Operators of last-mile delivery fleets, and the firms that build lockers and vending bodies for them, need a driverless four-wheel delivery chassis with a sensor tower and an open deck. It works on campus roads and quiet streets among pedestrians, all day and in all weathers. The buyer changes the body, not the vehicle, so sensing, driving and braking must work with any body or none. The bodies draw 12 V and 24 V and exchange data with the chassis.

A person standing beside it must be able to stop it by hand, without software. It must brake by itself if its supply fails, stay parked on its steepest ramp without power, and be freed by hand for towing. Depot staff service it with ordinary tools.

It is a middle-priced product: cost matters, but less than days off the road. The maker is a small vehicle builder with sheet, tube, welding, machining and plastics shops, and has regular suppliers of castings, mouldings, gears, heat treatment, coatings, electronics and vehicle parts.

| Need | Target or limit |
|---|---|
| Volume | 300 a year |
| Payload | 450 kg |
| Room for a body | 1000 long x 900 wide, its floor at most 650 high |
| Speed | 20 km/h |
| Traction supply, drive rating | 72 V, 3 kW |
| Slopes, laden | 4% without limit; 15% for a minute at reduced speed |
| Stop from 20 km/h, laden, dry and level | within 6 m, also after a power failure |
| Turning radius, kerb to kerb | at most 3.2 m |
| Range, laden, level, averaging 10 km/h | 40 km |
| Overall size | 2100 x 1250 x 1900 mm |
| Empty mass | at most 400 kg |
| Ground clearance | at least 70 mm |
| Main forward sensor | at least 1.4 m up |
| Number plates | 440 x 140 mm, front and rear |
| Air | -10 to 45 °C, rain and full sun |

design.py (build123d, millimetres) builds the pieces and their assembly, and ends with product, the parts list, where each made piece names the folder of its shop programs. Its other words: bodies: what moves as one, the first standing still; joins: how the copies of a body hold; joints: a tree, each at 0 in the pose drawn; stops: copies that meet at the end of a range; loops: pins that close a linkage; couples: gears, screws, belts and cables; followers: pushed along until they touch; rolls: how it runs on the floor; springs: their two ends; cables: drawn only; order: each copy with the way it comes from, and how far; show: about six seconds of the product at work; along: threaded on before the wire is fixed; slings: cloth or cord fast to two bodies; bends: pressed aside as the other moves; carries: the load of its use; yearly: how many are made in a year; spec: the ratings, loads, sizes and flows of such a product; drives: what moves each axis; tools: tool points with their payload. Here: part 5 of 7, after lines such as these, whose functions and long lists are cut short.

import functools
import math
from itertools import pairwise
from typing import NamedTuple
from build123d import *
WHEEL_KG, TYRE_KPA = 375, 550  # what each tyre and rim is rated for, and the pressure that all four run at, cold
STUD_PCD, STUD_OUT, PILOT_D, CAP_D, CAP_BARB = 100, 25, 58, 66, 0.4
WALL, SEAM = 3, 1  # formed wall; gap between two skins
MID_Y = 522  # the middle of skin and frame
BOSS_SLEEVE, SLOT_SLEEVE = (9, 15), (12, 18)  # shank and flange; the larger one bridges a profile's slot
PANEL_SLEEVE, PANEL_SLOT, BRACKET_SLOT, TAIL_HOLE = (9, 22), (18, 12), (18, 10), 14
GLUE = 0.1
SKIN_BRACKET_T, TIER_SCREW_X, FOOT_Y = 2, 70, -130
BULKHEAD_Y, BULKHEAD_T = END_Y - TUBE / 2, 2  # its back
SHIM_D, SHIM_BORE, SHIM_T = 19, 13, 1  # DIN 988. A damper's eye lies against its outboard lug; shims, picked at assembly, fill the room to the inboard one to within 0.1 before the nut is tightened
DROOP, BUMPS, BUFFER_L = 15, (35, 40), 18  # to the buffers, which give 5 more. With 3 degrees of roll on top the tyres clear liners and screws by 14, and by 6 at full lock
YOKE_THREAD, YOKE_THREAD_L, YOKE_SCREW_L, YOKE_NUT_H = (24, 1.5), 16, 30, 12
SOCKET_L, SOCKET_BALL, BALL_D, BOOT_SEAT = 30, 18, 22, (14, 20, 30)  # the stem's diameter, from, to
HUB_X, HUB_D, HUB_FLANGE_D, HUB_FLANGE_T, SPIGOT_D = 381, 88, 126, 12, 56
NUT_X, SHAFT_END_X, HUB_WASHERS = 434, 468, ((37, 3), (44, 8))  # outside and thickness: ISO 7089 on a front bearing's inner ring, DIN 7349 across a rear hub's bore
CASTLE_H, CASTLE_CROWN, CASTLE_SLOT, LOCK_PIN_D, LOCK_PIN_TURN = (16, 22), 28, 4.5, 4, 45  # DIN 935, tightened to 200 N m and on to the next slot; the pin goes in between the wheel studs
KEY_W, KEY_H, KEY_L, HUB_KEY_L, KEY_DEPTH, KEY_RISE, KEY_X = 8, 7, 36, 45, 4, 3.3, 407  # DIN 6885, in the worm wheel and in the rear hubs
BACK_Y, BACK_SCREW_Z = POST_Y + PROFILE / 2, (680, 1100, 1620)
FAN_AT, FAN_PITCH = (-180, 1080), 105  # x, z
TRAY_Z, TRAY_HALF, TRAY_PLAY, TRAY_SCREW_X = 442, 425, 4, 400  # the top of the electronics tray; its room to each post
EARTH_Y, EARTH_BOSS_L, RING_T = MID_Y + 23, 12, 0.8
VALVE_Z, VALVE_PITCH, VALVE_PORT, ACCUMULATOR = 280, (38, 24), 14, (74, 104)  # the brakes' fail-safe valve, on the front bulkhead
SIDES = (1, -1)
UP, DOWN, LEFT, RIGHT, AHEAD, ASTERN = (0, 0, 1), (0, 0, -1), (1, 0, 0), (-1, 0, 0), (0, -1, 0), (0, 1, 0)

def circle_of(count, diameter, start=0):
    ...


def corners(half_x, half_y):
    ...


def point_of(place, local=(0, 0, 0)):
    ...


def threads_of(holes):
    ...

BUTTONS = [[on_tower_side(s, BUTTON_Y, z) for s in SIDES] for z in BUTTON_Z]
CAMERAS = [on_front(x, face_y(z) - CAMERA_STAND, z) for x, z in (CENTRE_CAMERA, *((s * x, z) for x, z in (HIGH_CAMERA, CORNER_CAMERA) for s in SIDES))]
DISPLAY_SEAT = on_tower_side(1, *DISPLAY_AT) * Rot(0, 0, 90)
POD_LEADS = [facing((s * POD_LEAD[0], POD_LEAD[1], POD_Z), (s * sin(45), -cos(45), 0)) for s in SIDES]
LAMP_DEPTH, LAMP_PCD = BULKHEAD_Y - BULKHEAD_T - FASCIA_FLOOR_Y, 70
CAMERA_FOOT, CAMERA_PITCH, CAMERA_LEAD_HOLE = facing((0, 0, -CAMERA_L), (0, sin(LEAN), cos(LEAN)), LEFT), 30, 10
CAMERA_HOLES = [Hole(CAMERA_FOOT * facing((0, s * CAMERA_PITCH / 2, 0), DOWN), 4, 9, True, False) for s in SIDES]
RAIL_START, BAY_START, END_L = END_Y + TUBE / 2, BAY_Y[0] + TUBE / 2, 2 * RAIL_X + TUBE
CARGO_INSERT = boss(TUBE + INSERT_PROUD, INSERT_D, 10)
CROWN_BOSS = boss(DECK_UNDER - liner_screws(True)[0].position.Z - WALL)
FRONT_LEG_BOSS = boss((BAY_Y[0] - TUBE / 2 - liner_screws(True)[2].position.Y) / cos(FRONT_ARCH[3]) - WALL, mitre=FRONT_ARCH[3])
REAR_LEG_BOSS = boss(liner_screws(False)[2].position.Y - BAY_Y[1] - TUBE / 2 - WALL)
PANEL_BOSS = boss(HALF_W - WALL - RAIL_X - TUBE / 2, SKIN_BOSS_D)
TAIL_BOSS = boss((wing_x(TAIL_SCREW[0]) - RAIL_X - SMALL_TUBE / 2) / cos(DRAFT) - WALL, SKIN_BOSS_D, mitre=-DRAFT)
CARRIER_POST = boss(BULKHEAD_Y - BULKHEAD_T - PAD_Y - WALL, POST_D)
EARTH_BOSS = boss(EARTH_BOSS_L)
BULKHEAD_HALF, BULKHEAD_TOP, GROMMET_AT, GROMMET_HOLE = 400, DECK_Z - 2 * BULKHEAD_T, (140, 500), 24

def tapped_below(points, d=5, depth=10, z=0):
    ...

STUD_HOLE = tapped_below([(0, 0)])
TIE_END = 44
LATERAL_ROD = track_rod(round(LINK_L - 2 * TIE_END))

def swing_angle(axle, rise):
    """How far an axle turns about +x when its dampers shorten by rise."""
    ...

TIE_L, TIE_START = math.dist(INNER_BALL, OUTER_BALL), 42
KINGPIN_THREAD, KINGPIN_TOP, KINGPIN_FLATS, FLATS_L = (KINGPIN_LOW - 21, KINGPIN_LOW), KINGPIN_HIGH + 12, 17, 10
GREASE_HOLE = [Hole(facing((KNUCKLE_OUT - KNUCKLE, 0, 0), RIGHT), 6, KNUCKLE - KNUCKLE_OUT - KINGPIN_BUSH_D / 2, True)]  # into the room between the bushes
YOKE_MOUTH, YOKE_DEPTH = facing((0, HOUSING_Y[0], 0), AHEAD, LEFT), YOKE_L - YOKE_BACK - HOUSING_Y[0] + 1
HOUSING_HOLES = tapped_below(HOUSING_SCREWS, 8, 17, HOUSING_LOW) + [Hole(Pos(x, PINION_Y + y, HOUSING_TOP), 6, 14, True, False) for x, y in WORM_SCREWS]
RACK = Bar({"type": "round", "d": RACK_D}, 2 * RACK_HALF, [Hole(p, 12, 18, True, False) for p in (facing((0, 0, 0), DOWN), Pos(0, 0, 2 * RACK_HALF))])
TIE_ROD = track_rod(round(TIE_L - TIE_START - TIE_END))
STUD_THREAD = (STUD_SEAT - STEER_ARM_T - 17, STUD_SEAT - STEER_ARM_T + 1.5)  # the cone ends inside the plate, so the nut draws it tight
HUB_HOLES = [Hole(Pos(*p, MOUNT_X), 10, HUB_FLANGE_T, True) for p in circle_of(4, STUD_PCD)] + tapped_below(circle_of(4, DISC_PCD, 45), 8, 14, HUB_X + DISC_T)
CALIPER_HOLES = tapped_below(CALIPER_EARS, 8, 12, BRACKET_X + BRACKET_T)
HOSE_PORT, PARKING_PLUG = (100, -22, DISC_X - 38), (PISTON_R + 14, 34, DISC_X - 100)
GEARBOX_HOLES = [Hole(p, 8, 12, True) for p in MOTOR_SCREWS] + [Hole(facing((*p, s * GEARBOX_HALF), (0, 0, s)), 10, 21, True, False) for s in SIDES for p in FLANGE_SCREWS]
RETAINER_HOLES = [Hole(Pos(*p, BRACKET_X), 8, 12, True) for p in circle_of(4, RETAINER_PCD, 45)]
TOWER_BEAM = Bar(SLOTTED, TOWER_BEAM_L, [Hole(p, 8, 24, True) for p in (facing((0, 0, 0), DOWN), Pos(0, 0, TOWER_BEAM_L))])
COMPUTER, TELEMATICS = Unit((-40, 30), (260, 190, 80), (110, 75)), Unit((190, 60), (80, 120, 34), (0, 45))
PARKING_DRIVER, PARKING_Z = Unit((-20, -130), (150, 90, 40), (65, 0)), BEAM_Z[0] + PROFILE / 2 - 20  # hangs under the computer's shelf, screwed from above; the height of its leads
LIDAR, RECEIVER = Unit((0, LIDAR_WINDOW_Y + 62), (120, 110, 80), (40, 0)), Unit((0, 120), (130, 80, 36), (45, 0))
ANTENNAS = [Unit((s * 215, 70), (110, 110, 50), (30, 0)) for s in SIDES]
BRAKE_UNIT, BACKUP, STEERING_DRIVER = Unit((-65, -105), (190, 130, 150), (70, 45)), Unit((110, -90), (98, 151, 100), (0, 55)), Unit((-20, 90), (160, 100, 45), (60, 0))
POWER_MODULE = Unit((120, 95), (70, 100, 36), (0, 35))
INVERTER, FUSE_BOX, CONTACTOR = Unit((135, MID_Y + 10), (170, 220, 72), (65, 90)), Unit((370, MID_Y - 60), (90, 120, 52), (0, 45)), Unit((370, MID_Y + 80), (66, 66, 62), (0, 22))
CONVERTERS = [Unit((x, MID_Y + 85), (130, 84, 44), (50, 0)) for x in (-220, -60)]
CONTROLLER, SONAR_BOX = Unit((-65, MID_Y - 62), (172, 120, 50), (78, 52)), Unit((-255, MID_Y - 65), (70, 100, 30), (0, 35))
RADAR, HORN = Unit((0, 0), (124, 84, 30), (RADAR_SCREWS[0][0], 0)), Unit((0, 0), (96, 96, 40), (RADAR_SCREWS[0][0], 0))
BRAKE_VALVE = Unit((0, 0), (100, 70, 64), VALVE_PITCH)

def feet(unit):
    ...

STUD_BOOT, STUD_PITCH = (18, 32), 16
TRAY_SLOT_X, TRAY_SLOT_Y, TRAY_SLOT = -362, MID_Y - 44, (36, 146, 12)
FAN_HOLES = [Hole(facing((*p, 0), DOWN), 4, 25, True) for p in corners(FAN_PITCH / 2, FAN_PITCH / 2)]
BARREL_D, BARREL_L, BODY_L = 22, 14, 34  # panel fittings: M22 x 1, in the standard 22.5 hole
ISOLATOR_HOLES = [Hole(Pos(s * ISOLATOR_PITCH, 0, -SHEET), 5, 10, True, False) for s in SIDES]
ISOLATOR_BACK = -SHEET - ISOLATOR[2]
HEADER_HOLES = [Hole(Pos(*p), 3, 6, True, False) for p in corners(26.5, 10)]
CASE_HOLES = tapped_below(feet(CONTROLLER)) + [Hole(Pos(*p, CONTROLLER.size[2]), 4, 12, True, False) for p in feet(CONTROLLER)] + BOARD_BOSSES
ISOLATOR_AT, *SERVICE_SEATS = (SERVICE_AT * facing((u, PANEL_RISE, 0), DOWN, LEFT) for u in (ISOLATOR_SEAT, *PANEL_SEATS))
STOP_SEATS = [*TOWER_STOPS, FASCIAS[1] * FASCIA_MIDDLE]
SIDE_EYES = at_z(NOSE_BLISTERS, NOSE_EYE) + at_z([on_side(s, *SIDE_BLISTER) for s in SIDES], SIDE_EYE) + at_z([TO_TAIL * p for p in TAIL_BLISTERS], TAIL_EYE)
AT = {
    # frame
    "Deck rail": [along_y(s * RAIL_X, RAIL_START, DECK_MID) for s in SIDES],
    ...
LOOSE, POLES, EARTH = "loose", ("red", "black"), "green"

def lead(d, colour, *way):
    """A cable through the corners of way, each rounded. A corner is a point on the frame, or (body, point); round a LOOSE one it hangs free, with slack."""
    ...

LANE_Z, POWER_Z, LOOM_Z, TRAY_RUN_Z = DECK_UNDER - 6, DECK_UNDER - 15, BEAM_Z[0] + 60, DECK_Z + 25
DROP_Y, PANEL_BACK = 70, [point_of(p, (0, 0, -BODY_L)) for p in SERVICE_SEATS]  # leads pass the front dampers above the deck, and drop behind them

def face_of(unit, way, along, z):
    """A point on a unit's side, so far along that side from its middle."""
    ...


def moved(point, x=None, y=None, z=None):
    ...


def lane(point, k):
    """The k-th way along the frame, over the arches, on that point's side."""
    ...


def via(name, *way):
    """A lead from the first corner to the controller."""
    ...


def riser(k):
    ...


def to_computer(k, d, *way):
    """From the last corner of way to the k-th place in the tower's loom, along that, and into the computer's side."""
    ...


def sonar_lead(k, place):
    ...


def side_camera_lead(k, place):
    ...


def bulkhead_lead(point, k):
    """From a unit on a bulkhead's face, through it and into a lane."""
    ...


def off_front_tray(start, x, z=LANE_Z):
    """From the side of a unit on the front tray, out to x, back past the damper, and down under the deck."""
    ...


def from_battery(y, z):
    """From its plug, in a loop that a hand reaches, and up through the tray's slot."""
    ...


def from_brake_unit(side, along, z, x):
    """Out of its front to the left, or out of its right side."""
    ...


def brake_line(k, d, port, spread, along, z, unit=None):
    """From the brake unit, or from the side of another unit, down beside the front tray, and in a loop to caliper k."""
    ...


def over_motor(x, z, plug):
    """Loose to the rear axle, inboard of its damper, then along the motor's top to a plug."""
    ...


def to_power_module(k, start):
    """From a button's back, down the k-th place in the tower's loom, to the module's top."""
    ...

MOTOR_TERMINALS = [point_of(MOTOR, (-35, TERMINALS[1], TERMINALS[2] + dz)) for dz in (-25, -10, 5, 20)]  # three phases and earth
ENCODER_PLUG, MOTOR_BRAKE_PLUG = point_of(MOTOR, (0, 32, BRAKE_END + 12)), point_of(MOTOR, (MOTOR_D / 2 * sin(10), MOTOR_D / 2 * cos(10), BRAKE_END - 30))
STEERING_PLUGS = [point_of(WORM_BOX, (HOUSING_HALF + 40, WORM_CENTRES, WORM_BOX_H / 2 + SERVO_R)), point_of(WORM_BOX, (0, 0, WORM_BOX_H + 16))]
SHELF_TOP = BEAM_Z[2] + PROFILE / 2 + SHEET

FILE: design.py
def cables():
    charge, port_1, port_2, outlet = PANEL_BACK
    live, switched = sorted((point_of(ISOLATOR_AT, (s * STUD_PITCH, 0, ISOLATOR_BACK - STUD_BOOT[1])) for s in SIDES), key=lambda p: p[1])
    twelve, twenty_four = (lambda along, unit=unit: face_of(unit, ASTERN, along, TRAY_Z + 18) for unit in CONVERTERS)
    top_of = lambda unit, dx=0, dy=0: (unit.at[0] + dx, unit.at[1] + dy, TRAY_Z + unit.size[2])
    across_to = lambda start, unit, way: [start, moved(start, x=face_of(unit, way, 0, 0)[0])]
    power = [
        lead(8, "red", *from_battery(live[1], live[2] - STUD_BOOT[0] / 2)),
        lead(8, "red", switched, moved(switched, x=-315), (-315, 395, 500), (235, 395, 500), moved(end := face_of(FUSE_BOX, RIGHT, -40, 478), x=280), end),
        lead(8, "red", face_of(FUSE_BOX, ASTERN, 0, 470), face_of(CONTACTOR, AHEAD, 0, 470)),
        lead(8, "red", *across_to(face_of(CONTACTOR, RIGHT, 0, 490), INVERTER, LEFT)),
        lead(8, "black", *(way := from_battery(MID_Y + 5, 500)), moved(way[-1], x=face_of(INVERTER, RIGHT, 0, 0)[0])),
        lead(8, "orange", *from_battery(charge[1], charge[2]), charge),
        lead(5, "black", *across_to(face_of(FUSE_BOX, RIGHT, -15, 456), INVERTER, LEFT)),
        lead(3, "red", face_of(FUSE_BOX, ASTERN, 0, 455), face_of(CONTACTOR, AHEAD, 0, 455)),  # precharge
        lead(4, "red", face_of(FUSE_BOX, ASTERN, 0, 484), face_of(CONTACTOR, AHEAD, 0, 484)),  # the contactor's output, back to the steering's fuse
        *(lead(4, POLES[k % 2], start := face_of(FUSE_BOX, RIGHT, 10 + 8 * k, 470), moved(start, x=290 - 8 * k), moved(start, x=290 - 8 * k, z=POWER_Z),
               moved(end := top_of(CONVERTERS[k // 2], 16 * (k % 2) - 8, -35 + 5 * k), x=290 - 8 * k, z=POWER_Z), moved(end, z=POWER_Z), end) for k in range(4)),
        *(lead(8 if k < 3 else 6, "orange" if k < 3 else EARTH, face_of(INVERTER, ASTERN, x - INVERTER.at[0], 488), (x, 830, 488), (LOOSE, (x, 880, z - 190)), ("rear axle", (x, 1060, z)), ("rear axle", (x, y, z)))
          for k, (x, y, z) in enumerate(MOTOR_TERMINALS)),
        lead(5, "black", start := face_of(INVERTER, ASTERN, -65, 480), moved(start, y=800), *over_motor(start[0], 392, ENCODER_PLUG)),
        *(lead(6, pole, start := twelve(30 - 10 * k), moved(start, y=start[1] + 26 + 6 * k), moved(start, y=start[1] + 26 + 6 * k, z=POWER_Z), (226 + 8 * k, start[1] + 26 + 6 * k, POWER_Z),
               *off_front_tray(face_of(BACKUP, LEFT, 20 - 10 * k, TRAY_RUN_Z + 45), 226 + 8 * k, POWER_Z)[::-1]) for k, pole in enumerate(POLES)),
        *(lead(4, pole, start := face_of(FUSE_BOX, AHEAD, -20 + 8 * k, 470), moved(start, y=374 - 6 * k), moved(start, y=374 - 6 * k, z=POWER_Z),
               moved(end := face_of(STEERING_DRIVER, ASTERN, -10 * k, TRAY_RUN_Z), y=374 - 6 * k, z=POWER_Z), moved(end, y=215, z=POWER_Z), moved(end, y=215), end) for k, pole in enumerate(POLES)),
        *(lead(6, pole, start := face_of(POWER_MODULE, AHEAD, 5 + 12 * k, TRAY_RUN_Z), moved(start, y=face_of(BACKUP, ASTERN, 0, 0)[1])) for k, pole in enumerate(POLES)),
        *(lead(6, pole, start := face_of(POWER_MODULE, AHEAD, -22 + 10 * k, TRAY_RUN_Z), moved(start, y=16 - 10 * k), moved(end := face_of(BRAKE_UNIT, ASTERN, 60 + 10 * k, TRAY_RUN_Z), y=16 - 10 * k), end) for k, pole in enumerate(POLES)),
        lead(3, "grey", start := face_of(POWER_MODULE, ASTERN, -15, TRAY_RUN_Z), moved(start, y=190), moved(start, y=190, z=LANE_Z), moved(end := top_of(CONVERTERS[1], 40, 20), x=start[0], z=LANE_Z), moved(end, z=LANE_Z), end),  # enable
        lead(3, "grey", face_of(CONVERTERS[1], RIGHT, 20, 465), face_of(CONVERTERS[0], LEFT, 20, 465)),
        to_computer(26, 5, start := twenty_four(-20), moved(start, y=start[1] + 20), (start[0], start[1] + 20, POWER_Z), (riser(26)[0], start[1] + 20, POWER_Z)),
        *(lead(4, POLES[k % 2], start := source(-45 + 8 * (k % 2)), moved(start, y=start[1] + 18 + 4 * k), (TRAY_SLOT_X + 12 + 5 * k, start[1] + 18 + 4 * k, start[2]), moved(end := moved(outlet, y=outlet[1] + dy, z=outlet[2] + dz), x=TRAY_SLOT_X + 12 + 5 * k), end)
          for k, (source, (dy, dz)) in enumerate(zip((twelve, twelve, twenty_four, twenty_four), corners(3, 3)))),
        lead(4, "grey", start := face_of(CONVERTERS[1], AHEAD, -56, 452), moved(start, y=549), moved(end := face_of(SONAR_BOX, ASTERN, 0, 452), y=549), end),
        *(lead(d, colour, start := face_of(STEERING_DRIVER, ASTERN, along, TRAY_RUN_Z), moved(start, y=195), moved(start, y=195, z=530), (LOOSE, moved(plug, y=300, z=z)), (LOOSE, moved(plug, z=430)), ("front axle", plug))
          for plug, along, z, d, colour in zip(STEERING_PLUGS, (65, 25), (510, 495), (7, 4), ("orange", "grey"))),
    ]
    to_converters, to_inverter, to_battery = (point_of(lug, (20, 0, 2.5)) for lug in AT["Earth lug"])
    earths = [
        lead(5, EARTH, to_inverter, moved(top_of(INVERTER), y=EARTH_Y)),
        lead(3, EARTH, to_converters, moved(to_converters, y=(end := face_of(CONVERTERS[1], LEFT, -10, 465))[1]), moved(end, x=to_converters[0], z=POWER_Z), moved(end, x=25, z=POWER_Z), moved(end, x=25), end),
        lead(3, EARTH, face_of(CONVERTERS[1], RIGHT, 0, 465), face_of(CONVERTERS[0], LEFT, 0, 465)),
        lead(5, EARTH, to_battery, moved(to_battery, y=EARTH_Y - 42), moved(to_battery, y=EARTH_Y - 42, z=POWER_Z), *from_battery(MID_Y - 4, POWER_Z)[::-1]),
    ]
    brakes = [brake_line(k, 6, HOSE_PORT, 10 * (k // 2), 30 - 20 * k, TRAY_RUN_Z + 6 * k) for k in range(4)] + [brake_line(k, 4, PARKING_PLUG, 22, 0, PARKING_Z, PARKING_DRIVER) for k in (2, 3)]
    start, end = face_of(BRAKE_UNIT, AHEAD, 45, TRAY_RUN_Z + 32), face_of(PARKING_DRIVER, AHEAD, 0, PARKING_Z)
    brakes.append(lead(4, "black", start, moved(start, y=start[1] - 32), moved(end, y=start[1] - 32), end))  # the parking driver's supply and signal
    brakes.append(lead(4, "black", *(way := from_brake_unit(1, 60, TRAY_RUN_Z + 40, 284)), moved(way[-1], y=DROP_Y), (284, DROP_Y, POWER_Z), (284, 750, POWER_Z), (55, 750, POWER_Z), (55, 810, POWER_Z), *over_motor(55, 400, MOTOR_BRAKE_PLUG)))
    for k, d in enumerate((6, 4, 6), -1):  # the fail-safe valve's hose to each circuit, and its lead
        start, end = point_of(AT["Fail-safe valve"][0], (k * VALVE_PORT, 0, 0)), face_of(BRAKE_UNIT, AHEAD, k * VALVE_PORT - BRAKE_UNIT.at[0], TRAY_RUN_Z - 12)
        brakes.append(lead(d, "black", start, moved(start, y=RAIL_START + 12), moved(end, y=RAIL_START + 12), end))
    lamps = [point_of(p, (0, 0, -LAMP_DEPTH)) for p in AT["Headlamp"] + AT["Tail lamp"]]

    def from_side_stop(channel, k, z):
        start = point_of(STOP_SEATS[0], (5 * SIDES[channel], 0, -BODY_L))
        return [start, moved(start, x=400), (*riser(k), start[2]), (*riser(k), z)]

    def from_tail_stop(side):
        start, hole = point_of(STOP_SEATS[-1], (-5 * side, 0, -BODY_L)), (side * GROMMET_AT[0], 2 * MID_Y - BULKHEAD_Y - 75, GROMMET_AT[1] - 3)
        turn = moved(start, y=start[1] - 15)
        return [start, turn, moved(turn, x=hole[0]), moved(hole, y=turn[1]), hole, moved(hole, z=LANE_Z), moved(hole, x=lane(hole, 13), z=LANE_Z)]

    def between_stops(k, channel):
        """The tower's three stop buttons are chained: from the front one, behind a leaning post and along the skin, to the left or right one."""
        s, height = SIDES[k], 5 * SIDES[channel]
        front, side = point_of(STOP_SEATS[2], (5 * s, height, -BODY_L)), point_of(STOP_SEATS[k], (height, 5 * s, -BODY_L))
        turn = moved(front, y=front[1] + 20)
        return [front, turn, moved(turn, x=330 * s), (435 * s, -40, side[2]), moved(side, x=435 * s), side]

    control = [
        via("supply", start := face_of(POWER_MODULE, ASTERN, 10, TRAY_RUN_Z), moved(start, y=200), moved(start, y=200, z=LANE_Z)),
        via("stop loop", *from_side_stop(0, 25, LANE_Z)),
        via("tail stop", *from_tail_stop(1)),
        *(lead(3, colour, *between_stops(k, channel)) for channel, colour in enumerate(("grey", "yellow")) for k in range(2)),
        lead(3, "yellow", *from_side_stop(1, 22, TRAY_RUN_Z + 44), moved(end := face_of(BRAKE_UNIT, RIGHT, 28, TRAY_RUN_Z + 44), x=riser(22)[0]), end),
        lead(3, "yellow", *(way := from_tail_stop(-1)), *off_front_tray(face_of(BRAKE_UNIT, RIGHT, 18, TRAY_RUN_Z + 40), way[-1][0])[::-1]),
        via("computer", start := face_of(COMPUTER, RIGHT, 88, LOOM_Z - 20), (*riser(24), start[2]), (*riser(24), LANE_Z)),
        via("steering", *off_front_tray(face_of(STEERING_DRIVER, RIGHT, -30, TRAY_RUN_Z), -228)),
        via("brakes", *off_front_tray(face_of(BRAKE_UNIT, RIGHT, 55, TRAY_RUN_Z), -236)),
        *(via(name, *bulkhead_lead(p, 11)) for name, p in zip(("left headlamp", "right headlamp", "left tail lamp", "right tail lamp"), lamps)),
        via("horn", *bulkhead_lead(point_of(AT["Horn"][0]), 12)),
        via("battery", *from_battery(MID_Y - 80, LANE_Z)),
        *(via(name, top_of(unit), moved(top_of(unit), z=LANE_Z)) for name, unit in (("contactor", CONTACTOR), ("precharge", FUSE_BOX))),
        *(via(name, port, moved(port, x=-375 + 10 * k), (-375 + 10 * k, MID_Y + 50, LANE_Z)) for k, (name, port) in enumerate((("port 1", port_1), ("port 2", port_2)))),
        via("inverter", start := face_of(INVERTER, RIGHT, 85, 470), moved(start, x=30), moved(start, x=30, z=LANE_Z)),
        via("sonar box", start := face_of(SONAR_BOX, LEFT, -20, 455), moved(start, x=-200), moved(start, x=-200, z=LANE_Z)),
        *(to_power_module(11 + k, point_of(p, (0, 0, -BODY_L))) for k, p in enumerate(BUTTONS[0])),
    ]
    behind = lambda start, y: [start, moved(start, y=y)]
    sensors = [
        *(sonar_lead(k, p) for k, p in enumerate(AT["Sonar"])),
        *(side_camera_lead(k, p) for k, p in enumerate(SIDE_EYES)),
        *(to_computer(6 + k, 3, *behind(point_of(p * CAMERA_FOOT), 135 + 3 * k)) for k, p in enumerate(CAMERAS)),
        *(to_computer(13 + k, 3, start := point_of(p, (0, 0, -BODY_L)), moved(start, x=math.copysign(400, start[0]))) for k, p in enumerate(BUTTONS[1])),
        *(to_computer(15 + k, 4, point_of(p, (0, 0, -14)), point_of(hole, (0, 0, 25)), inside := point_of(hole, (0, 0, -110)), moved(inside, y=140)) for k, (p, hole) in enumerate(zip(AT["Pod radar"], POD_LEADS))),
        to_computer(17, 5, *behind(face_of(LIDAR, ASTERN, 0, SHELF_TOP + 62), 145)),
        to_computer(18, 4, face_of(RECEIVER, RIGHT, 28, SHELF_TOP + 20)),
        to_computer(19, 4, start := point_of(DISPLAY_SEAT, (0, 0, GLUE - 28)), moved(start, x=400)),
        to_computer(20, 3, (FAN_AT[0] - 60, BACK_Y - 12, FAN_AT[1]), (FAN_AT[0] - 85, BACK_Y - 12, FAN_AT[1])),
        to_computer(21, 4, *(way := bulkhead_lead(point_of(AT["Radar"][0]), 12)), moved(way[-1], y=206), moved(way[-1], x=riser(21)[0], y=206)),
        *(lead(3, "black", face_of(unit, (-s, 0, 0), 0, SHELF_TOP + 12), face_of(RECEIVER, (s, 0, 0), -25, SHELF_TOP + 12)) for unit, s in zip(ANTENNAS, SIDES)),
        lead(4, "black", start := face_of(TELEMATICS, RIGHT, 0, LOOM_Z - 25), moved(start, x=COMPUTER.at[0] + COMPUTER.size[0] / 2)),
    ]
    return power + earths + brakes + control + sensors


# ================================================================ Pieces
STEEL, STRONG, ALLOY, ALUMINIUM = "mild steel S235", "structural steel S355", "alloy steel 42CrMo4", "aluminium 5052-H32"
BLACK, WHITE, ZINC = "black paint", "#f4f4f6 plastic", "zinc steel"
PIVOT_BUSH = "pivot bush 12 x 38 x 40, rubber in a steel shell"
FRONT_DAMPER = "coil-over damper 213 long, stroke 50 to its rubber buffer, dual-rate spring 35 and 70 N/mm on an adjustable seat"
REAR_DAMPER = "coil-over damper 237 long, stroke 55 to its rubber buffer, dual-rate spring 20 and 100 N/mm on an adjustable seat"
STEERING_UNIT = "worm gearbox size 50, 20:1, 75 N m, with 72 V 460 W servo motor, spring-applied brake 4 N m 24 V 10 W with latching hand release, and multi-turn absolute angle sensor that needs no battery, IP65"
GEARBOX_UNIT = "axle gearbox 12:1, two helical stages and bevel differential, side gears splined JIS D 2001 26 x 24 x 1"
DRIVE_MOTOR = "permanent-magnet motor 72 V 3 kW 2860 rpm with encoder, thermistor and spring-applied brake 32 N m 12 V 40 W with latching hand release, IP67"
FRONT_BRAKE, REAR_BRAKE = "floating hydraulic brake caliper, one cylinder of 36", "floating hydraulic brake caliper, one cylinder of 25, with 12 V parking brake motor of 9 kN and a hexagon to wind it back by hand"
FRONT_BEARING, REAR_BEARING = "sealed double-row tapered roller wheel bearing 25 x 52 x 37, set when clamped", "sealed deep groove ball bearing 6206-2RS C3, 30 x 62 x 16"
KEY, HUB_KEY = (f"parallel key DIN 6885 A {KEY_W} x {KEY_H} x {length}" for length in (KEY_L, HUB_KEY_L))
SLEEVE, WIDE_SLEEVE, SLIDING_SLEEVE, BRACKET_SLEEVE = (f"compression sleeve for M6, {shank} x {length}, rubber-faced flange {flange}"
                                                       for (shank, flange), length in ((BOSS_SLEEVE, WALL), (SLOT_SLEEVE, WALL), (PANEL_SLEEVE, WALL), (PANEL_SLEEVE, SKIN_BRACKET_T)))
EDGE_TRIM = "rubber edge trim, U section for 3 mm sheet, cut to length"
AXIAL_JOINT, ROD_JOINT, HINGE = "axial ball joint M12", "tie rod end M12, sealed ball joint with a 1:10 taper stud", "concealed gooseneck torque hinge 0.8 N m, with stop"
CATCH = "magnetic push-to-open catch, holds 20 N, throws 8 N"
HEADER, HEADER_PLUG = "sealed board connector AMPSEAL 23-way, right angle, with flange seal, IP67", "sealed latching plug AMPSEAL 23-way, 8 A a contact, IP67"


def made(folder, material, finish, threads=None):
    return {"folder": folder, "material": material, "finish": finish, **({"threads": threads} if threads else {})}


def bought(what, finish, material, grams, **more):
    return {"bought": what, "finish": finish, "material": material, "grams": grams, **more}


def thread(male, d, pitch, start, end, place=Location()):
    return {"male": male, "d": d, "pitch": pitch, "from": point_of(place, (0, 0, start)), "to": point_of(place, (0, 0, end))}


SHAFT_THREAD, BARREL_THREAD = [thread(True, 20, 1.5, NUT_X + 2, SHAFT_END_X)], [thread(True, BARREL_D, 1, -BARREL_L, 0)]
PIECES = {
    "Deck rail": made("deck_rail", STEEL, BLACK),
    "Spine rail": made("spine_rail", STEEL, BLACK),
    "End member": made("end_member", STEEL, BLACK),
    "Middle member": made("middle_member", STEEL, BLACK),
    "Outer member": made("outer_member", STEEL, BLACK),
    "Floor member": made("floor_member", STEEL, BLACK),
    "Sill": made("sill", STEEL, BLACK),
    "Runner": made("runner", STEEL, BLACK),
    "Bay post": made("bay_post", STEEL, BLACK),
    "Tray rail": made("tray_rail", STEEL, BLACK),
    "Brace": made("brace", STEEL, BLACK),
    "Hanger": made("hanger", STEEL, BLACK),
    "Tail hanger": made("tail_hanger", STEEL, BLACK),
    "Cargo insert": made("cargo_insert", STEEL, BLACK, threads_of(CARGO_INSERT.holes)),
    "Crown boss": made("crown_boss", STEEL, BLACK, threads_of(CROWN_BOSS.holes)),
    "Front leg boss": made("front_leg_boss", STEEL, BLACK, threads_of(FRONT_LEG_BOSS.holes)),
    "Rear leg boss": made("rear_leg_boss", STEEL, BLACK, threads_of(REAR_LEG_BOSS.holes)),
    "Panel boss": made("panel_boss", STEEL, BLACK, threads_of(PANEL_BOSS.holes)),
    "Tail boss": made("tail_boss", STEEL, BLACK, threads_of(TAIL_BOSS.holes)),
    "Carrier post": made("carrier_post", STEEL, BLACK, threads_of(CARRIER_POST.holes)),
    "Earth boss": made("earth_boss", STEEL, BLACK, threads_of(EARTH_BOSS.holes)),
    "Lug": made("lug", STEEL, BLACK),
    "Link lug": made("link_lug", STRONG, BLACK),
    "Bulkhead": made("bulkhead", STEEL, BLACK),
    "Post lug": made("post_lug", STEEL, BLACK),
    "Leaning lug": made("leaning_lug", STEEL, BLACK),
    "Tube plug": bought("ribbed plug for square tube 40 x 3", "black plastic", "LDPE", 7),
    "Hanger plug": bought("ribbed plug for square tube 30 x 2", "black plastic", "LDPE", 4),
    "Undertray": made("undertray", ALUMINIUM, BLACK),
    "Rivet nut": bought("blind rivet nut M6, flush head", ZINC, "steel", 4, threads=[thread(False, 6, 1, -15, 0)]),
    "Undertray screw": {"bought": "ISO7380 M6x16"},
    "Radius arm": made("radius_arm", STRONG, BLACK),
    "Bush rubber": bought(PIVOT_BUSH, "black rubber", "steel", 70),
    "Bush sleeve": bought(PIVOT_BUSH, ZINC, "steel", 55),
    "Axle bush": bought("bonded rubber bush 12 x 38 x 40 in a steel shell", "black rubber", "steel", 120),
    "Lateral rod": made("lateral_rod", "steel C45", BLACK, threads_of(LATERAL_ROD.holes)),
    "Front axle plate": made("front_axle_plate", STRONG, BLACK),
    "Rear axle plate": made("rear_axle_plate", STRONG, BLACK),
    "Front damper lug": made("front_damper_lug", STRONG, BLACK),
    "Rear damper lug": made("rear_damper_lug", STRONG, BLACK),
    "Axle bolt": {"bought": "ISO4017 M12x70", "finish": "blackened steel"},
    "Axle nut": {"bought": "ISO7040 M12", "finish": "blackened steel"},
    "Pivot bolt": {"bought": "ISO4017 M12x70", "finish": "blackened steel"},
    "Pivot nut": {"bought": "ISO7040 M12", "finish": "blackened steel"},
    "Damper shim": bought(f"shim rings DIN 988 {SHIM_BORE} x {SHIM_D}, a pack of {SHIM_T} nominal, picked from 0.1 to 2 in steps of 0.1", "stainless steel", "stainless steel 304", 1.2),
    "Front damper tube": bought(FRONT_DAMPER, BLACK, "steel", 620),
    "Front damper rod": bought(FRONT_DAMPER, "chrome", "steel", 380),
    "Front damper buffer": bought(FRONT_DAMPER, "black rubber", "rubber", 14),
    "Front damper spring": bought(FRONT_DAMPER, BLACK, "spring steel", 1050),
    "Rear damper tube": bought(REAR_DAMPER, BLACK, "steel", 620),
    "Rear damper rod": bought(REAR_DAMPER, "chrome", "steel", 380),
    "Rear damper buffer": bought(REAR_DAMPER, "black rubber", "rubber", 14),
    "Rear damper spring": bought(REAR_DAMPER, BLACK, "spring steel", 1050),
    "Axle beam": made("axle_beam", STRONG, BLACK),
    "Yoke web": made("yoke_web", STRONG, BLACK),
    "Upper ear": made("upper_ear", STRONG, BLACK),
    "Lower ear": made("lower_ear", STRONG, BLACK),
    "Yoke cheek": made("yoke_cheek", STRONG, BLACK),
    "Steering shelf": made("steering_shelf", STRONG, BLACK),
    "Shelf gusset": made("shelf_gusset", STRONG, BLACK),
    "Tow eye": made("tow_eye", STRONG, BLACK),
    "Knuckle": made("knuckle", STRONG, BLACK, threads_of(GREASE_HOLE)),
    "Left steering arm": made("left_steering_arm", STRONG, BLACK),
    "Right steering arm": made("right_steering_arm", STRONG, BLACK),
    "Front bracket": made("front_bracket", STRONG, BLACK),
    "Stub axle": made("stub_axle", ALLOY, BLACK, SHAFT_THREAD),
    "Kingpin": made("kingpin", ALLOY, "steel", [thread(True, 14, 2, *KINGPIN_THREAD)]),
    "Kingpin nut": {"bought": "ISO7040 M14"},
    "Kingpin bush": made("kingpin_bush", "phosphor bronze", "bronze"),
    "Thrust bearing": bought("needle thrust bearing AXK 2035 with two washers", "steel", "steel", 18),
    "Grease nipple": bought("grease nipple DIN 71412 C M6", ZINC, "steel", 7, threads=[thread(True, 6, 1, -5.5, 0)]),
    "Steering housing": made("steering_housing", "aluminium 6061-T6", "aluminium", threads_of(HOUSING_HOLES) + [thread(False, *YOKE_THREAD, 0, -YOKE_THREAD_L, YOKE_MOUTH)]),
    "Housing screw": {"bought": "ISO4762 M8x20"},
    "Core plug": bought("core plug DIN 443 34", ZINC, "steel", 10),
    "Rack": made("rack", ALLOY, "steel", threads_of(RACK.holes)),
    "Rack bush": made("rack_bush", "phosphor bronze", "bronze"),
    "Rack yoke": made("rack_yoke", "phosphor bronze", "bronze"),
    "Yoke spring": made("yoke_spring", "spring steel", "steel"),
    "Yoke screw": bought("socket set screw DIN 913 M24 x 1.5 x 30", ZINC, "steel", 85, threads=[thread(True, *YOKE_THREAD, 0, YOKE_SCREW_L)]),
    "Yoke nut": bought("thin nut ISO 8675 M24 x 1.5", ZINC, "steel", 55, threads=[thread(False, *YOKE_THREAD, 0, YOKE_NUT_H)]),
    "Bellows": bought("steering rack bellows 36 / 14, 55 to 150 long, with two ear clips", "black rubber", "rubber", 30, flexible=True),
    "Pinion": made("pinion", ALLOY, "steel"),
    "Pinion key": bought(KEY, "steel", "steel", 15),
    "Lower bearing inner": {"bought": "BEARING 6203"},
    "Lower bearing outer": {"bought": "BEARING 6203"},
    "Upper bearing inner": {"bought": "BEARING 6005"},
    "Upper bearing outer": {"bought": "BEARING 6005"},
    "Worm case": bought(STEERING_UNIT, "aluminium", "aluminium", 1900),
    "Worm wheel": bought(STEERING_UNIT, "steel", "steel", 1250),
    "Steering stator": bought(STEERING_UNIT, BLACK, "steel", 1800),
    "Steering rotor": bought(STEERING_UNIT, "steel", "steel", 950),
    "Steering brake": bought(STEERING_UNIT, BLACK, "steel", 1000),
    "Steering release": bought(STEERING_UNIT, ZINC, "steel", 90),
    "Angle sensor": bought(STEERING_UNIT, "black plastic", "PBT-GF30", 40),
    "Worm screw": {"bought": "ISO4762 M6x80"},
    "Inner socket": bought(AXIAL_JOINT, ZINC, "steel", 130, threads=[thread(True, 12, 1.75, -SOCKET_BALL - 15, -SOCKET_BALL)]),
    "Inner ball": bought(AXIAL_JOINT, ZINC, "steel", 70, threads=[thread(True, 12, 1.75, BOOT_SEAT[2], TIE_START + 18)]),
    "Tie rod": made("tie_rod", "steel C45", ZINC, threads_of(TIE_ROD.holes)),
    "Jam nut": {"bought": "ISO4035 M12"},
    "Rod end": bought(ROD_JOINT, "blackened steel", "steel", 130, threads=[{"male": True, "d": 12, "pitch": 1.75, "from": [-24, 0, 0], "to": [-TIE_END - 18, 0, 0]}]),
    "Ball stud": bought(ROD_JOINT, ZINC, "steel", 85, threads=[thread(True, 12, 1.75, *STUD_THREAD)]),
    "Stud nut": {"bought": "ISO7040 M12"},
    "Gearbox case": bought(GEARBOX_UNIT, "aluminium", "aluminium", 4400, threads=threads_of(GEARBOX_HOLES)),
    "Differential": bought(GEARBOX_UNIT, "steel", "steel", 3200),
    "Side gear": bought(GEARBOX_UNIT, "steel", "steel", 250),
    "Countershaft": bought(GEARBOX_UNIT, "steel", "steel", 1600),
    "Input pinion": bought(GEARBOX_UNIT, "steel", "steel", 380),
    "Drive stator": bought(DRIVE_MOTOR, "aluminium", "steel", 9500),
    "Drive rotor": bought(DRIVE_MOTOR, "steel", "steel", 5000),
    "Motor brake": bought(DRIVE_MOTOR, BLACK, "steel", 3600),
    "Motor release": bought(DRIVE_MOTOR, ZINC, "steel", 150),
    "Drive encoder": bought(DRIVE_MOTOR, "black plastic", "PBT-GF30", 120),
    "Motor screw": {"bought": "ISO4762 M8x20"},
    "Axle flange": made("axle_flange", STRONG, BLACK),
    "Flange screw": {"bought": "ISO4762 M10x30"},
    "Axle tube": made("axle_tube", STRONG, BLACK),
    "Bearing housing": made("bearing_housing", STRONG, BLACK, threads_of(RETAINER_HOLES)),
    "Lip seal": bought("radial shaft seal 38 x 52 x 7 NBR", "black rubber", "rubber NBR", 17),
    "Half shaft": made("half_shaft", ALLOY, "blackened steel", SHAFT_THREAD),
    "Rear bracket": made("rear_bracket", STRONG, BLACK),
    "Retainer screw": {"bought": "ISO4762 M8x16"},
    "Hub spacer": made("hub_spacer", "steel C45", "blackened steel"),
    "Hub key": bought(HUB_KEY, "steel", "steel", 19),
    "Front hub": made("front_hub", "steel C45", "blackened steel", threads_of(HUB_HOLES)),
    "Rear hub": made("rear_hub", "steel C45", "blackened steel", threads_of(HUB_HOLES)),
    "Wheel bearing inner": bought(REAR_BEARING, "steel", "steel", 60),
    "Wheel bearing outer": bought(REAR_BEARING, "steel", "steel", 140),
    "Hub bearing inner": bought(FRONT_BEARING, "steel", "steel", 140),
    "Hub bearing outer": bought(FRONT_BEARING, "steel", "steel", 220),
    "Circlip": bought("internal circlip DIN 472 52 x 2", "blackened steel", "spring steel", 8, flexible=True),
    "Hub washer": {"bought": "ISO7089 M20"},
    "Thick washer": bought("thick washer DIN 7349 21 x 44 x 8, hardened to 300 HV", "blackened steel", "steel", 74),
    "Hub nut": bought("castle nut DIN 935 M20 x 1.5, grade 8", ZINC, "steel", 75, threads=[thread(False, 20, 1.5, 0, CASTLE_H[0])]),
    "Lock pin": bought("slotted spring pin ISO 8752 4 x 28", "blackened steel", "spring steel", 2),
    "Brake disc": made("brake_disc", "stainless steel 420", "stainless steel"),
    "Disc screw": {"bought": "ISO7380 M8x16"},
    "Front caliper": bought(FRONT_BRAKE, BLACK, "aluminium", 750, threads=threads_of(CALIPER_HOLES)),
    "Rear caliper": bought(REAR_BRAKE, BLACK, "aluminium", 1300, threads=threads_of(CALIPER_HOLES)),
    "Front piston": bought(FRONT_BRAKE, "blackened steel", "steel", 180),
    "Rear piston": bought(REAR_BRAKE, "blackened steel", "steel", 180),
    "Caliper screw": {"bought": "ISO4762 M8x16"},
    "Wheel stud": bought("stud DIN 939 M10 x 25, grade 10.9", ZINC, "steel", 20, threads=[thread(True, 10, 1.5, -HUB_FLANGE_T, STUD_OUT)]),
    "Wheel nut": bought("closed wheel nut M10 with serrated flange, grade 10", ZINC, "steel", 16, threads=[thread(False, 10, 1.5, 0, 13)]),
    "Rim": bought(f"cast alloy wheel 12 x 4.00, A356-T6, PCD 100, rated {WHEEL_KG} kg at {TYRE_KPA} kPa, with clamp-in metal valve, face cut bright", "aluminium", "aluminium", 4250, inside=BLACK),
    "Tyre": bought(f"tubeless low-speed goods tyre 125/55-12 8PR, load index 74: {WHEEL_KG} kg at {TYRE_KPA} kPa and 30 km/h", "black rubber", "rubber", 4600),
    "Centre cap": bought("wheel centre cap 58", "#e4e4e6 plastic", "ABS", 18),
    "Battery tray": made("battery_tray", STEEL, BLACK),
    "Glide strip": made("glide_strip", "acetal (POM)", "black plastic"),
    "Battery": bought("lithium iron phosphate battery pack 72 V 64 Ah with fuse, BMS protection, thermistors and insulation monitor, IP67", "#30343a paint", "steel", 55000),
    "Battery bolt": {"bought": "ISO4017 M10x25"},
    "Out-stop screw": {"bought": "ISO4017 M6x60"},
    "Electronics tray": made("electronics_tray", ALUMINIUM, BLACK),
    "Tray screw": {"bought": "ISO7380 M6x16"},
    "Inverter": bought("traction inverter 72 V 150 A with CAN, IP67", "aluminium", "aluminium", 3200, threads=threads_of(tapped_below(feet(INVERTER)))),
    "Fuse box": bought("fuse box 72 V with side lid: 100 A main fuse, three 20 A fuses, precharge resistor and its relay with coil 12 V 2 W, IP67", "black plastic", "PA6-GF30 V0", 520, threads=threads_of(tapped_below(feet(FUSE_BOX)))),
    "Contactor": bought("sealed contactor 100 V 200 A with auxiliary contact, coil 12 V 4 W, IP67", "black plastic", "PA6-GF30 V0", 430, threads=threads_of(tapped_below(feet(CONTACTOR)))),
    "Sonar box": bought("ultrasonic controller 24 V 5 W, 16 channels, CAN, IP67", "black plastic", "ABS", 180, threads=threads_of(tapped_below(feet(SONAR_BOX)))),
    "Converter 12 V": bought("isolated DC converter 72 V to 13.8 V 30 A with enable input and electronically fused outputs, IP67", "aluminium", "aluminium", 750, threads=threads_of(tapped_below(feet(CONVERTERS[0])))),
    "Converter 24 V": bought("isolated DC converter 72 V to 24 V 30 A with enable input and electronically fused outputs, IP67", "aluminium", "aluminium", 850, threads=threads_of(tapped_below(feet(CONVERTERS[1])))),
    "Unit screw": {"bought": "ISO7380 M5x10"},
    "Controller case": bought("die-cast enclosure 172 x 120 x 50, IP67, with cut-outs for two AMPSEAL headers", "aluminium", "aluminium", 420, threads=threads_of(CASE_HOLES)),
    "Controller board": made("controller_board", "FR4", "green plastic"),
    "Board screw": {"bought": "ISO7380 M3x8"},
    "Lamp header": bought(f"{HEADER}, key black", "black plastic", "PBT-GF30", 32, threads=threads_of(HEADER_HOLES)),
    "Signal header": bought(f"{HEADER}, key grey", "grey plastic", "PBT-GF30", 32, threads=threads_of(HEADER_HOLES)),
    "Header screw": {"bought": "ISO7380 M3x8", "finish": "stainless steel"},
    "Lamp plug": bought(f"{HEADER_PLUG}, key black", "black plastic", "PBT-GF30", 28),
    "Signal plug": bought(f"{HEADER_PLUG}, key grey", "grey plastic", "PBT-GF30", 28),
    "Controller lid": bought("clear polycarbonate enclosure lid 172 x 120 with its gasket", "clear", "PC", 122),
    "Lid screw": {"bought": "ISO7380 M4x16"},
    "Tray trim": bought(EDGE_TRIM, "black rubber", "rubber EPDM", 10),
    "Earth lug": bought("crimp ring terminal M6", "tin", "copper", 3),
    "Earth screw": {"bought": "ISO7380 M6x12"},
    "Charge socket": bought("charge socket 72 V 20 A, M22, IP67", "black plastic", "PA6-GF30 V0", 40, threads=BARREL_THREAD),
    "Isolator": bought("sealed battery isolator switch 100 V 150 A, two M8 studs under sealing boots, IP67", "red plastic", "PA6-GF30 V0", 260, threads=threads_of(ISOLATOR_HOLES)),
    "Isolator screw": {"bought": "ISO7380 M5x10", "finish": "stainless steel"},
    "CAN port": bought("circular CAN socket, M22, IP67", "black plastic", "PA6-GF30 V0", 35, threads=BARREL_THREAD),
    "Power outlet": bought("payload socket 12 V and 24 V 15 A, M22, IP67", "black plastic", "PA6-GF30 V0", 40, threads=BARREL_THREAD),
    "Panel nut": bought("panel nut M22 x 1", ZINC, "steel", 6, threads=[thread(False, BARREL_D, 1, 0, 4)]),
    "Front tray": made("front_tray", ALUMINIUM, BLACK),

    "Front tray screw": {"bought": "ISO7380 M6x16"},
    "Brake unit": bought("electro-hydraulic brake unit 12 V 250 W, 5 MPa, with reservoir, pressure sensor, rear proportioning valve, two shuttle valves, stop loop input, supply and live signal for the parking driver, and drivers for the motor brake and fail-safe valve, IP67", "aluminium", "aluminium", 4800, threads=threads_of(tapped_below(feet(BRAKE_UNIT)))),
    "Backup battery": bought("sealed lead battery 12 V 12 Ah with fuse and holder", "black plastic", "ABS", 3800, threads=threads_of(tapped_below(feet(BACKUP)))),
    "Steering driver": bought("steering servo driver 72 V 20 A with CAN and 24 V brake output, IP67", "aluminium", "aluminium", 700, threads=threads_of(tapped_below(feet(STEERING_DRIVER)))),
    "Power module": bought("solid-state power module 12 V with latching main switch, enable output, and electronic fuses of 30 A and 10 A, IP67", "black plastic", "PA6-GF30 V0", 260, threads=threads_of(tapped_below(feet(POWER_MODULE)))),
    "Front unit screw": {"bought": "ISO7380 M5x10"},
    "Tower post": made("tower_post", "aluminium 6063-T6", "aluminium"),
    "Leaning post": made("leaning_post", "aluminium 6063-T6", "aluminium"),
    "Tower beam": made("tower_beam", "aluminium 6063-T6", "aluminium", threads_of(TOWER_BEAM.holes)),
    "Beam washer": bought("large washer ISO 7093 for M8", ZINC, "steel", 6),
    "Beam screw": {"bought": "ISO7380 M8x50"},
    "Slot nut": bought("slot nut M6 with spring ball, for an 8 mm slot", ZINC, "steel", 10, threads=[thread(False, 6, 1, -7.2, -0.6)]),
    "Beam nut": bought("slot nut M6 with spring ball, for an 8 mm slot", ZINC, "steel", 10, threads=[thread(False, 6, 1, -7.2, -0.6)]),
    "Lug screw": {"bought": "ISO7380 M6x12"},
    "Computer shelf": made("computer_shelf", ALUMINIUM, "aluminium"),
    "Sensor shelf": made("sensor_shelf", ALUMINIUM, "aluminium"),
    "Camera bracket": made("camera_bracket", ALUMINIUM, "aluminium"),
    "Loom trim": bought(EDGE_TRIM, "black rubber", "rubber EPDM", 7),
    "Shelf screw": {"bought": "ISO7380 M6x10"},
    "Computer": bought("passively cooled driving computer 24 V 90 W, IP65", "#30343a paint", "aluminium", 4200, threads=threads_of(tapped_below(feet(COMPUTER)))),
    "Telematics box": bought("telematics box with radio receiver 24 V 6 W, IP65", "black plastic", "ABS", 300, threads=threads_of(tapped_below(feet(TELEMATICS)))),
    "Parking driver": bought("parking brake driver 12 V for two motors, with capacitor store of 16 F: winds both on once, 3 s after its supply or the brake unit's signal ends, and releases them only with a full store, IP67", "black plastic", "PA6-GF30 V0", 600, threads=threads_of(tapped_below(feet(PARKING_DRIVER)))),
    "Computer screw": {"bought": "ISO7380 M5x10"},
    "Lidar": bought("solid-state lidar 24 V 15 W, IP67", BLACK, "aluminium", 900, threads=threads_of(tapped_below(feet(LIDAR)))),
    "Receiver": bought("satellite and inertial positioning receiver 24 V 4 W, IP65", "#30343a paint", "aluminium", 400, threads=threads_of(tapped_below(feet(RECEIVER)))),
    "Antenna": bought("satellite antenna 5 V", WHITE, "ABS", 220, threads=threads_of(tapped_below(feet(ANTENNAS[0])))),
    "Sensor screw": {"bought": "ISO7380 M5x10"},
    "Lowest tier": made("lowest_tier", "ABS", WHITE),
    "Middle tier": made("middle_tier", "ABS", WHITE),
    "Top tier": made("top_tier", "ABS", WHITE),
    "Tier bracket": made("tier_bracket", ALUMINIUM, "aluminium"),
    "Foot bracket": made("foot_bracket", ALUMINIUM, "aluminium"),
    "Foot sleeve": bought(BRACKET_SLEEVE, "stainless steel", "stainless steel 304", 3),
    "Foot screw": {"bought": "ISO7380 M6x16"},
    "Lower seam strip": bought("self-adhesive foam seal strip 3 x 4.5, cut to 1900", "black foam", "foam", 4),
    "Upper seam strip": bought("self-adhesive foam seal strip 3 x 4.5, cut to 1670", "black foam", "foam", 4),
    "Shell boss": made("shell_boss", "ABS", WHITE),
    "Flush screw": {"bought": "ISO10642 M6x30", "finish": "stainless steel"},
    "Face sleeve": bought(WIDE_SLEEVE, "stainless steel", "stainless steel 304", 4),
    "Face screw": {"bought": "ISO7380 M6x12", "finish": "stainless steel"},
    "Hole cap": bought("self-adhesive domed screw cover 21", WHITE, "ABS", 0.5),
    "Screw cap": bought("domed cover cap for a flange of 18", WHITE, "LDPE", 0.5),
    "Tower back": made("tower_back", "ABS", WHITE),
    "Back sleeve": bought(WIDE_SLEEVE, "stainless steel", "stainless steel 304", 4),
    "Back screw": {"bought": "ISO7380 M6x12", "finish": "stainless steel"},
    "Fan": bought("fan 120 x 120 x 25, 24 V 4 W, with finger guard, IP55", "black plastic", "PBT-GF30", 160, threads=threads_of(FAN_HOLES)),
    "Fan screw": {"bought": "ISO7380 M4x12", "finish": "stainless steel"},
    "Display": bought("7 inch colour display 24 V 5 W, IP65", "black plastic", "ABS", 420),
    "Stop button": bought("emergency stop button, two normally closed contacts, M22, IP65", "red plastic", "PA6", 60, threads=BARREL_THREAD),
    "Start button": bought("push button 12 V, M22, IP67", "#8c8c90 paint", "stainless steel 304", 35, threads=BARREL_THREAD),
    "Call button": bought("push button with light ring 24 V, M22, IP67", WHITE, "PC", 25, threads=BARREL_THREAD),
    "Centre blister": made("centre_blister", "ABS", WHITE),
    "Left high blister": made("left_high_blister", "ABS", WHITE),
    "Right high blister": made("right_high_blister", "ABS", WHITE),
    "Left corner blister": made("left_corner_blister", "ABS", WHITE),
    "Right corner blister": made("right_corner_blister", "ABS", WHITE),
    "Camera": bought("camera module 12 V 1 W with slanted foot, IP67", "black plastic", "aluminium", 60, threads=threads_of(CAMERA_HOLES)),
    "Camera screw": {"bought": "ISO7380 M4x10"},
    "Camera seal": bought("self-adhesive foam seal strip 3 x 7, cut to 80", "black foam", "foam", 0.3),
    "Lidar frame": made("lidar_frame", "ABS", WHITE),
    "Lidar window": made("lidar_window", "acrylic", "black plastic"),
    "Left pod": made("left_pod", "ABS", WHITE),
    "Right pod": made("right_pod", "ABS", WHITE),
    "Pod radar": bought("blind-spot radar 24 V 3 W, IP67", "black plastic", "PBT-GF30", 60),
    "Nose": made("nose", "ABS", WHITE),
    "Tail": made("tail", "ABS", WHITE),
    "Left side panel": made("left_side_panel", "ABS", WHITE),
    "Right side panel": made("right_side_panel", "ABS", WHITE),
    "Hatch": made("hatch", "ABS", WHITE),
    "Hatch rib": made("hatch_rib", "ABS", WHITE),
    "Hinge leaf": bought(HINGE, ZINC, "zinc", 40),
    "Hinge neck": bought(HINGE, ZINC, "zinc", 55),
    "Hatch catch": bought(CATCH, "black plastic", "ABS", 12),
    "Catch plunger": bought(CATCH, "black plastic", "ABS", 4),
    "Hatch striker": bought("steel striker disc 14 x 1", ZINC, "steel", 1),
    "Wing bracket": made("wing_bracket", ALUMINIUM, "aluminium"),
    "Slide bracket": made("slide_bracket", ALUMINIUM, "aluminium"),
    "Skirt bracket": made("skirt_bracket", ALUMINIUM, "aluminium"),
    "Bracket sleeve": bought(BRACKET_SLEEVE, "stainless steel", "stainless steel 304", 3),
    "Bracket screw": {"bought": "ISO7380 M6x16"},
    "Skin sleeve": bought(SLEEVE, "stainless steel", "stainless steel 304", 2),
    "Panel sleeve": bought(SLIDING_SLEEVE, "stainless steel", "stainless steel 304", 3),
    "Skin screw": {"bought": "ISO7380 M6x12", "finish": "stainless steel"},
    "Front left liner": made("front_left_liner", "ABS", "#2c2c2e plastic"),
    "Front right liner": made("front_right_liner", "ABS", "#2c2c2e plastic"),
    "Rear left liner": made("rear_left_liner", "ABS", "#2c2c2e plastic"),
    "Rear right liner": made("rear_right_liner", "ABS", "#2c2c2e plastic"),
    "Liner sleeve": bought(SLEEVE, "blackened steel", "stainless steel 304", 2),
    "Liner screw": {"bought": "ISO7380 M6x12"},
    "Fascia": made("fascia", "acrylic", "#262628 plastic"),
    "Tail fascia": made("tail_fascia", "acrylic", "#262628 plastic"),
    "Fascia stud": bought("bonding stand-off 98 long with brass thread M5", "black plastic", "PA6-GF30", 12, threads=threads_of(STUD_HOLE)),
    "Headlamp": bought("LED headlamp 12 V: beam 10 W, and a light ring that is white position lamp 2 W and amber direction indicator 3 W, IP67", "#f4f4f6 paint", "aluminium", 650, threads=threads_of(tapped_below(circle_of(3, LAMP_PCD, 90), z=-LAMP_DEPTH))),
    "Tail lamp": bought("LED combination tail lamp 12 V: tail 1 W, stop 4 W, amber direction indicator 3 W, reversing 3 W, IP67", "red plastic", "PC", 400, threads=threads_of(tapped_below(circle_of(3, LAMP_PCD, 90), z=-LAMP_DEPTH))),
    "Radar": bought("millimetre-wave radar 24 V 6 W, IP67", "black plastic", "PBT-GF30", 300, threads=threads_of(tapped_below(feet(RADAR)))),
    "Horn": bought("electronic horn 12 V 10 W, IP67", "black plastic", "ABS", 220, threads=threads_of(tapped_below(feet(HORN)))),
    "Fail-safe valve": bought("fail-safe brake valve 12 V 12 W, open without current, with accumulator 0.16 l 5 MPa, pressure switch and hand release, IP67", BLACK, "steel", 2400, threads=threads_of(tapped_below(feet(BRAKE_VALVE)))),
    "Bulkhead screw": {"bought": "ISO7380 M5x10"},
    "Grommet": bought("cable grommet 10 x 24 x 2", "black rubber", "rubber EPDM", 3),
    "Plate tape": bought("self-adhesive reclosable nylon mushroom tape 20 x 5, both halves, cut to length", "grey plastic", "PA6", 14),
    "Number plate": made("number_plate", ALUMINIUM, "#e4e4e6 paint"),
    "Sonar": bought("ultrasonic sensor 12 V, IP67", "#3e3e42 plastic", "PBT-GF30", 12),
    "Nose blister": made("nose_blister", "ABS", "#a8a8ac plastic"),
    "Side blister": made("side_blister", "ABS", "#a8a8ac plastic"),
    "Tail blister": made("tail_blister", "ABS", WHITE),
    "Side camera": bought("side camera 12 V 1 W, IP67", "black plastic", "ABS", 6),
}


def every(*names):
    return [f"{name}-{k + 1}" for name in names for k in range(len(AT[name]))]


def share(k, parts, *names):
    """The k-th of so many equal shares of each piece's copies."""
    return [copy for name in names for n in [len(AT[name]) // parts] for copy in every(name)[k * n:(k + 1) * n]]


def one(name, k=0):
    return f"{name}-{k + 1}"


# ================================================================ Bodies and joints
HANDS, AXLES = ("left", "right"), ("front", "rear")
CORNERS = [f"{axle} {hand}" for axle in AXLES for hand in HANDS]
SWINGING = ("Radius arm", "Bush rubber", "Axle bush", "Lateral rod", "Axle bolt", "Axle nut")
TURNING = ("Brake disc", "Disc screw", "Wheel stud", "Wheel nut", "Rim", "Tyre", "Centre cap")
HUB_FIXING, HUB_WASHER_COPIES = ("Hub nut", "Lock pin"), every("Hub washer", "Thick washer")
DAMPER_TUBES, DAMPER_RODS, DAMPER_BUFFERS, DAMPER_SPRINGS = (every(f"Front damper {part}", f"Rear damper {part}") for part in ("tube", "rod", "buffer", "spring"))
STEERING_ARM_COPIES = every("Left steering arm", "Right steering arm")


def lateral_rod_ends(axle):
    """What of its two ball joints swings with the axle."""
    return share(1 + axle, 3, "Rod end") + every("Jam nut")[4 + 2 * axle:6 + 2 * axle] + [one("Link lug", 1 + 2 * axle), one("Ball stud", 3 + 2 * axle), one("Stud nut", 3 + 2 * axle)]


BODIES = {
    "frame": every("Deck rail"),
    "front axle": share(0, 2, *SWINGING) + lateral_rod_ends(0) + every("Front axle plate", "Front damper lug", "Axle beam", "Yoke web", "Upper ear", "Lower ear", "Yoke cheek", "Steering shelf", "Shelf gusset", "Tow eye",
                                                                      "Kingpin", "Kingpin nut", "Thrust bearing", "Steering housing", "Housing screw", "Core plug", "Rack bush", "Rack yoke", "Yoke spring", "Yoke screw", "Yoke nut",
                                                                      "Lower bearing outer", "Upper bearing outer", "Worm case", "Steering stator", "Steering brake", "Angle sensor", "Worm screw") + share(0, 4, "Damper shim"),
    "rear axle": share(1, 2, *SWINGING, "Caliper screw") + lateral_rod_ends(1) + every("Rear axle plate", "Rear damper lug", "Gearbox case", "Drive stator", "Motor brake", "Drive encoder", "Motor screw", "Axle flange", "Flange screw",
                                                                                      "Axle tube", "Bearing housing", "Wheel bearing outer", "Lip seal", "Rear bracket", "Retainer screw", "Rear caliper") + share(1, 4, "Damper shim"),
    "rack": every("Rack", "Inner socket"),
    "pinion": every("Pinion", "Pinion key", "Lower bearing inner", "Upper bearing inner", "Worm wheel"),
    "steering rotor": every("Steering rotor"),
    "differential": every("Differential"),
    "countershaft": every("Countershaft"),
    "drive rotor": every("Drive rotor", "Input pinion"),
    "steering release": every("Steering release"),
    "motor release": every("Motor release"),
}
for k, hand in enumerate(HANDS):
    BODIES[f"{hand} knuckle"] = (share(k, 2, "Knuckle", "Front bracket", "Stub axle", "Kingpin bush", "Grease nipple", "Front caliper", "Hub bearing inner", "Hub washer") + share(k, 4, "Caliper screw", *HUB_FIXING)
                                 + [STEERING_ARM_COPIES[k], one("Ball stud", k), one("Stud nut", k)])
    BODIES[f"{hand} tie rod"] = share(k, 2, "Inner ball", "Bellows", "Tie rod") + share(k, 4, "Jam nut") + [one("Rod end", k)]
    BODIES[f"front {hand} wheel"] = share(k, 2, "Front hub", "Hub bearing outer", "Circlip") + share(k, 4, *TURNING)
    BODIES[f"rear {hand} wheel"] = share(k, 2, "Rear hub", "Half shaft", "Side gear", "Hub spacer", "Hub key", "Wheel bearing inner", "Thick washer") + share(2 + k, 4, *TURNING, *HUB_FIXING)
    BODIES[f"{hand} hatch"] = share(k, 2, "Hatch", "Hatch rib", "Hinge neck", "Hatch striker")
PLUNGERS = [f"{hand} {axle} plunger" for hand in HANDS for axle in AXLES]
BODIES |= {name: [copy] for name, copy in zip(PLUNGERS, every("Catch plunger"))}
PISTONS = every("Front piston", "Rear piston")
for k, corner in enumerate(CORNERS):
    BODIES |= {f"{corner} damper rod": [DAMPER_RODS[k], DAMPER_BUFFERS[k]], f"{corner} damper tube": [DAMPER_TUBES[k], DAMPER_SPRINGS[k]], f"{corner} piston": [PISTONS[k]]}


def joint(name, kind, on, moves, at, axis, span=None, **more):
    return {"name": name, "type": kind, "on": on, "moves": moves, "at": list(at), "axis": list(axis), **({"range": span} if span else {}), **more}


SWINGS = [(swing_angle(axle, -DROOP), swing_angle(axle, bump)) for axle, bump in enumerate(BUMPS)]
CARRIERS = ["left knuckle", "right knuckle", "rear axle", "rear axle"]
RELEASES = [("Steering release", "Steering brake", "front axle"), ("Motor release", "Motor brake", "rear axle")]
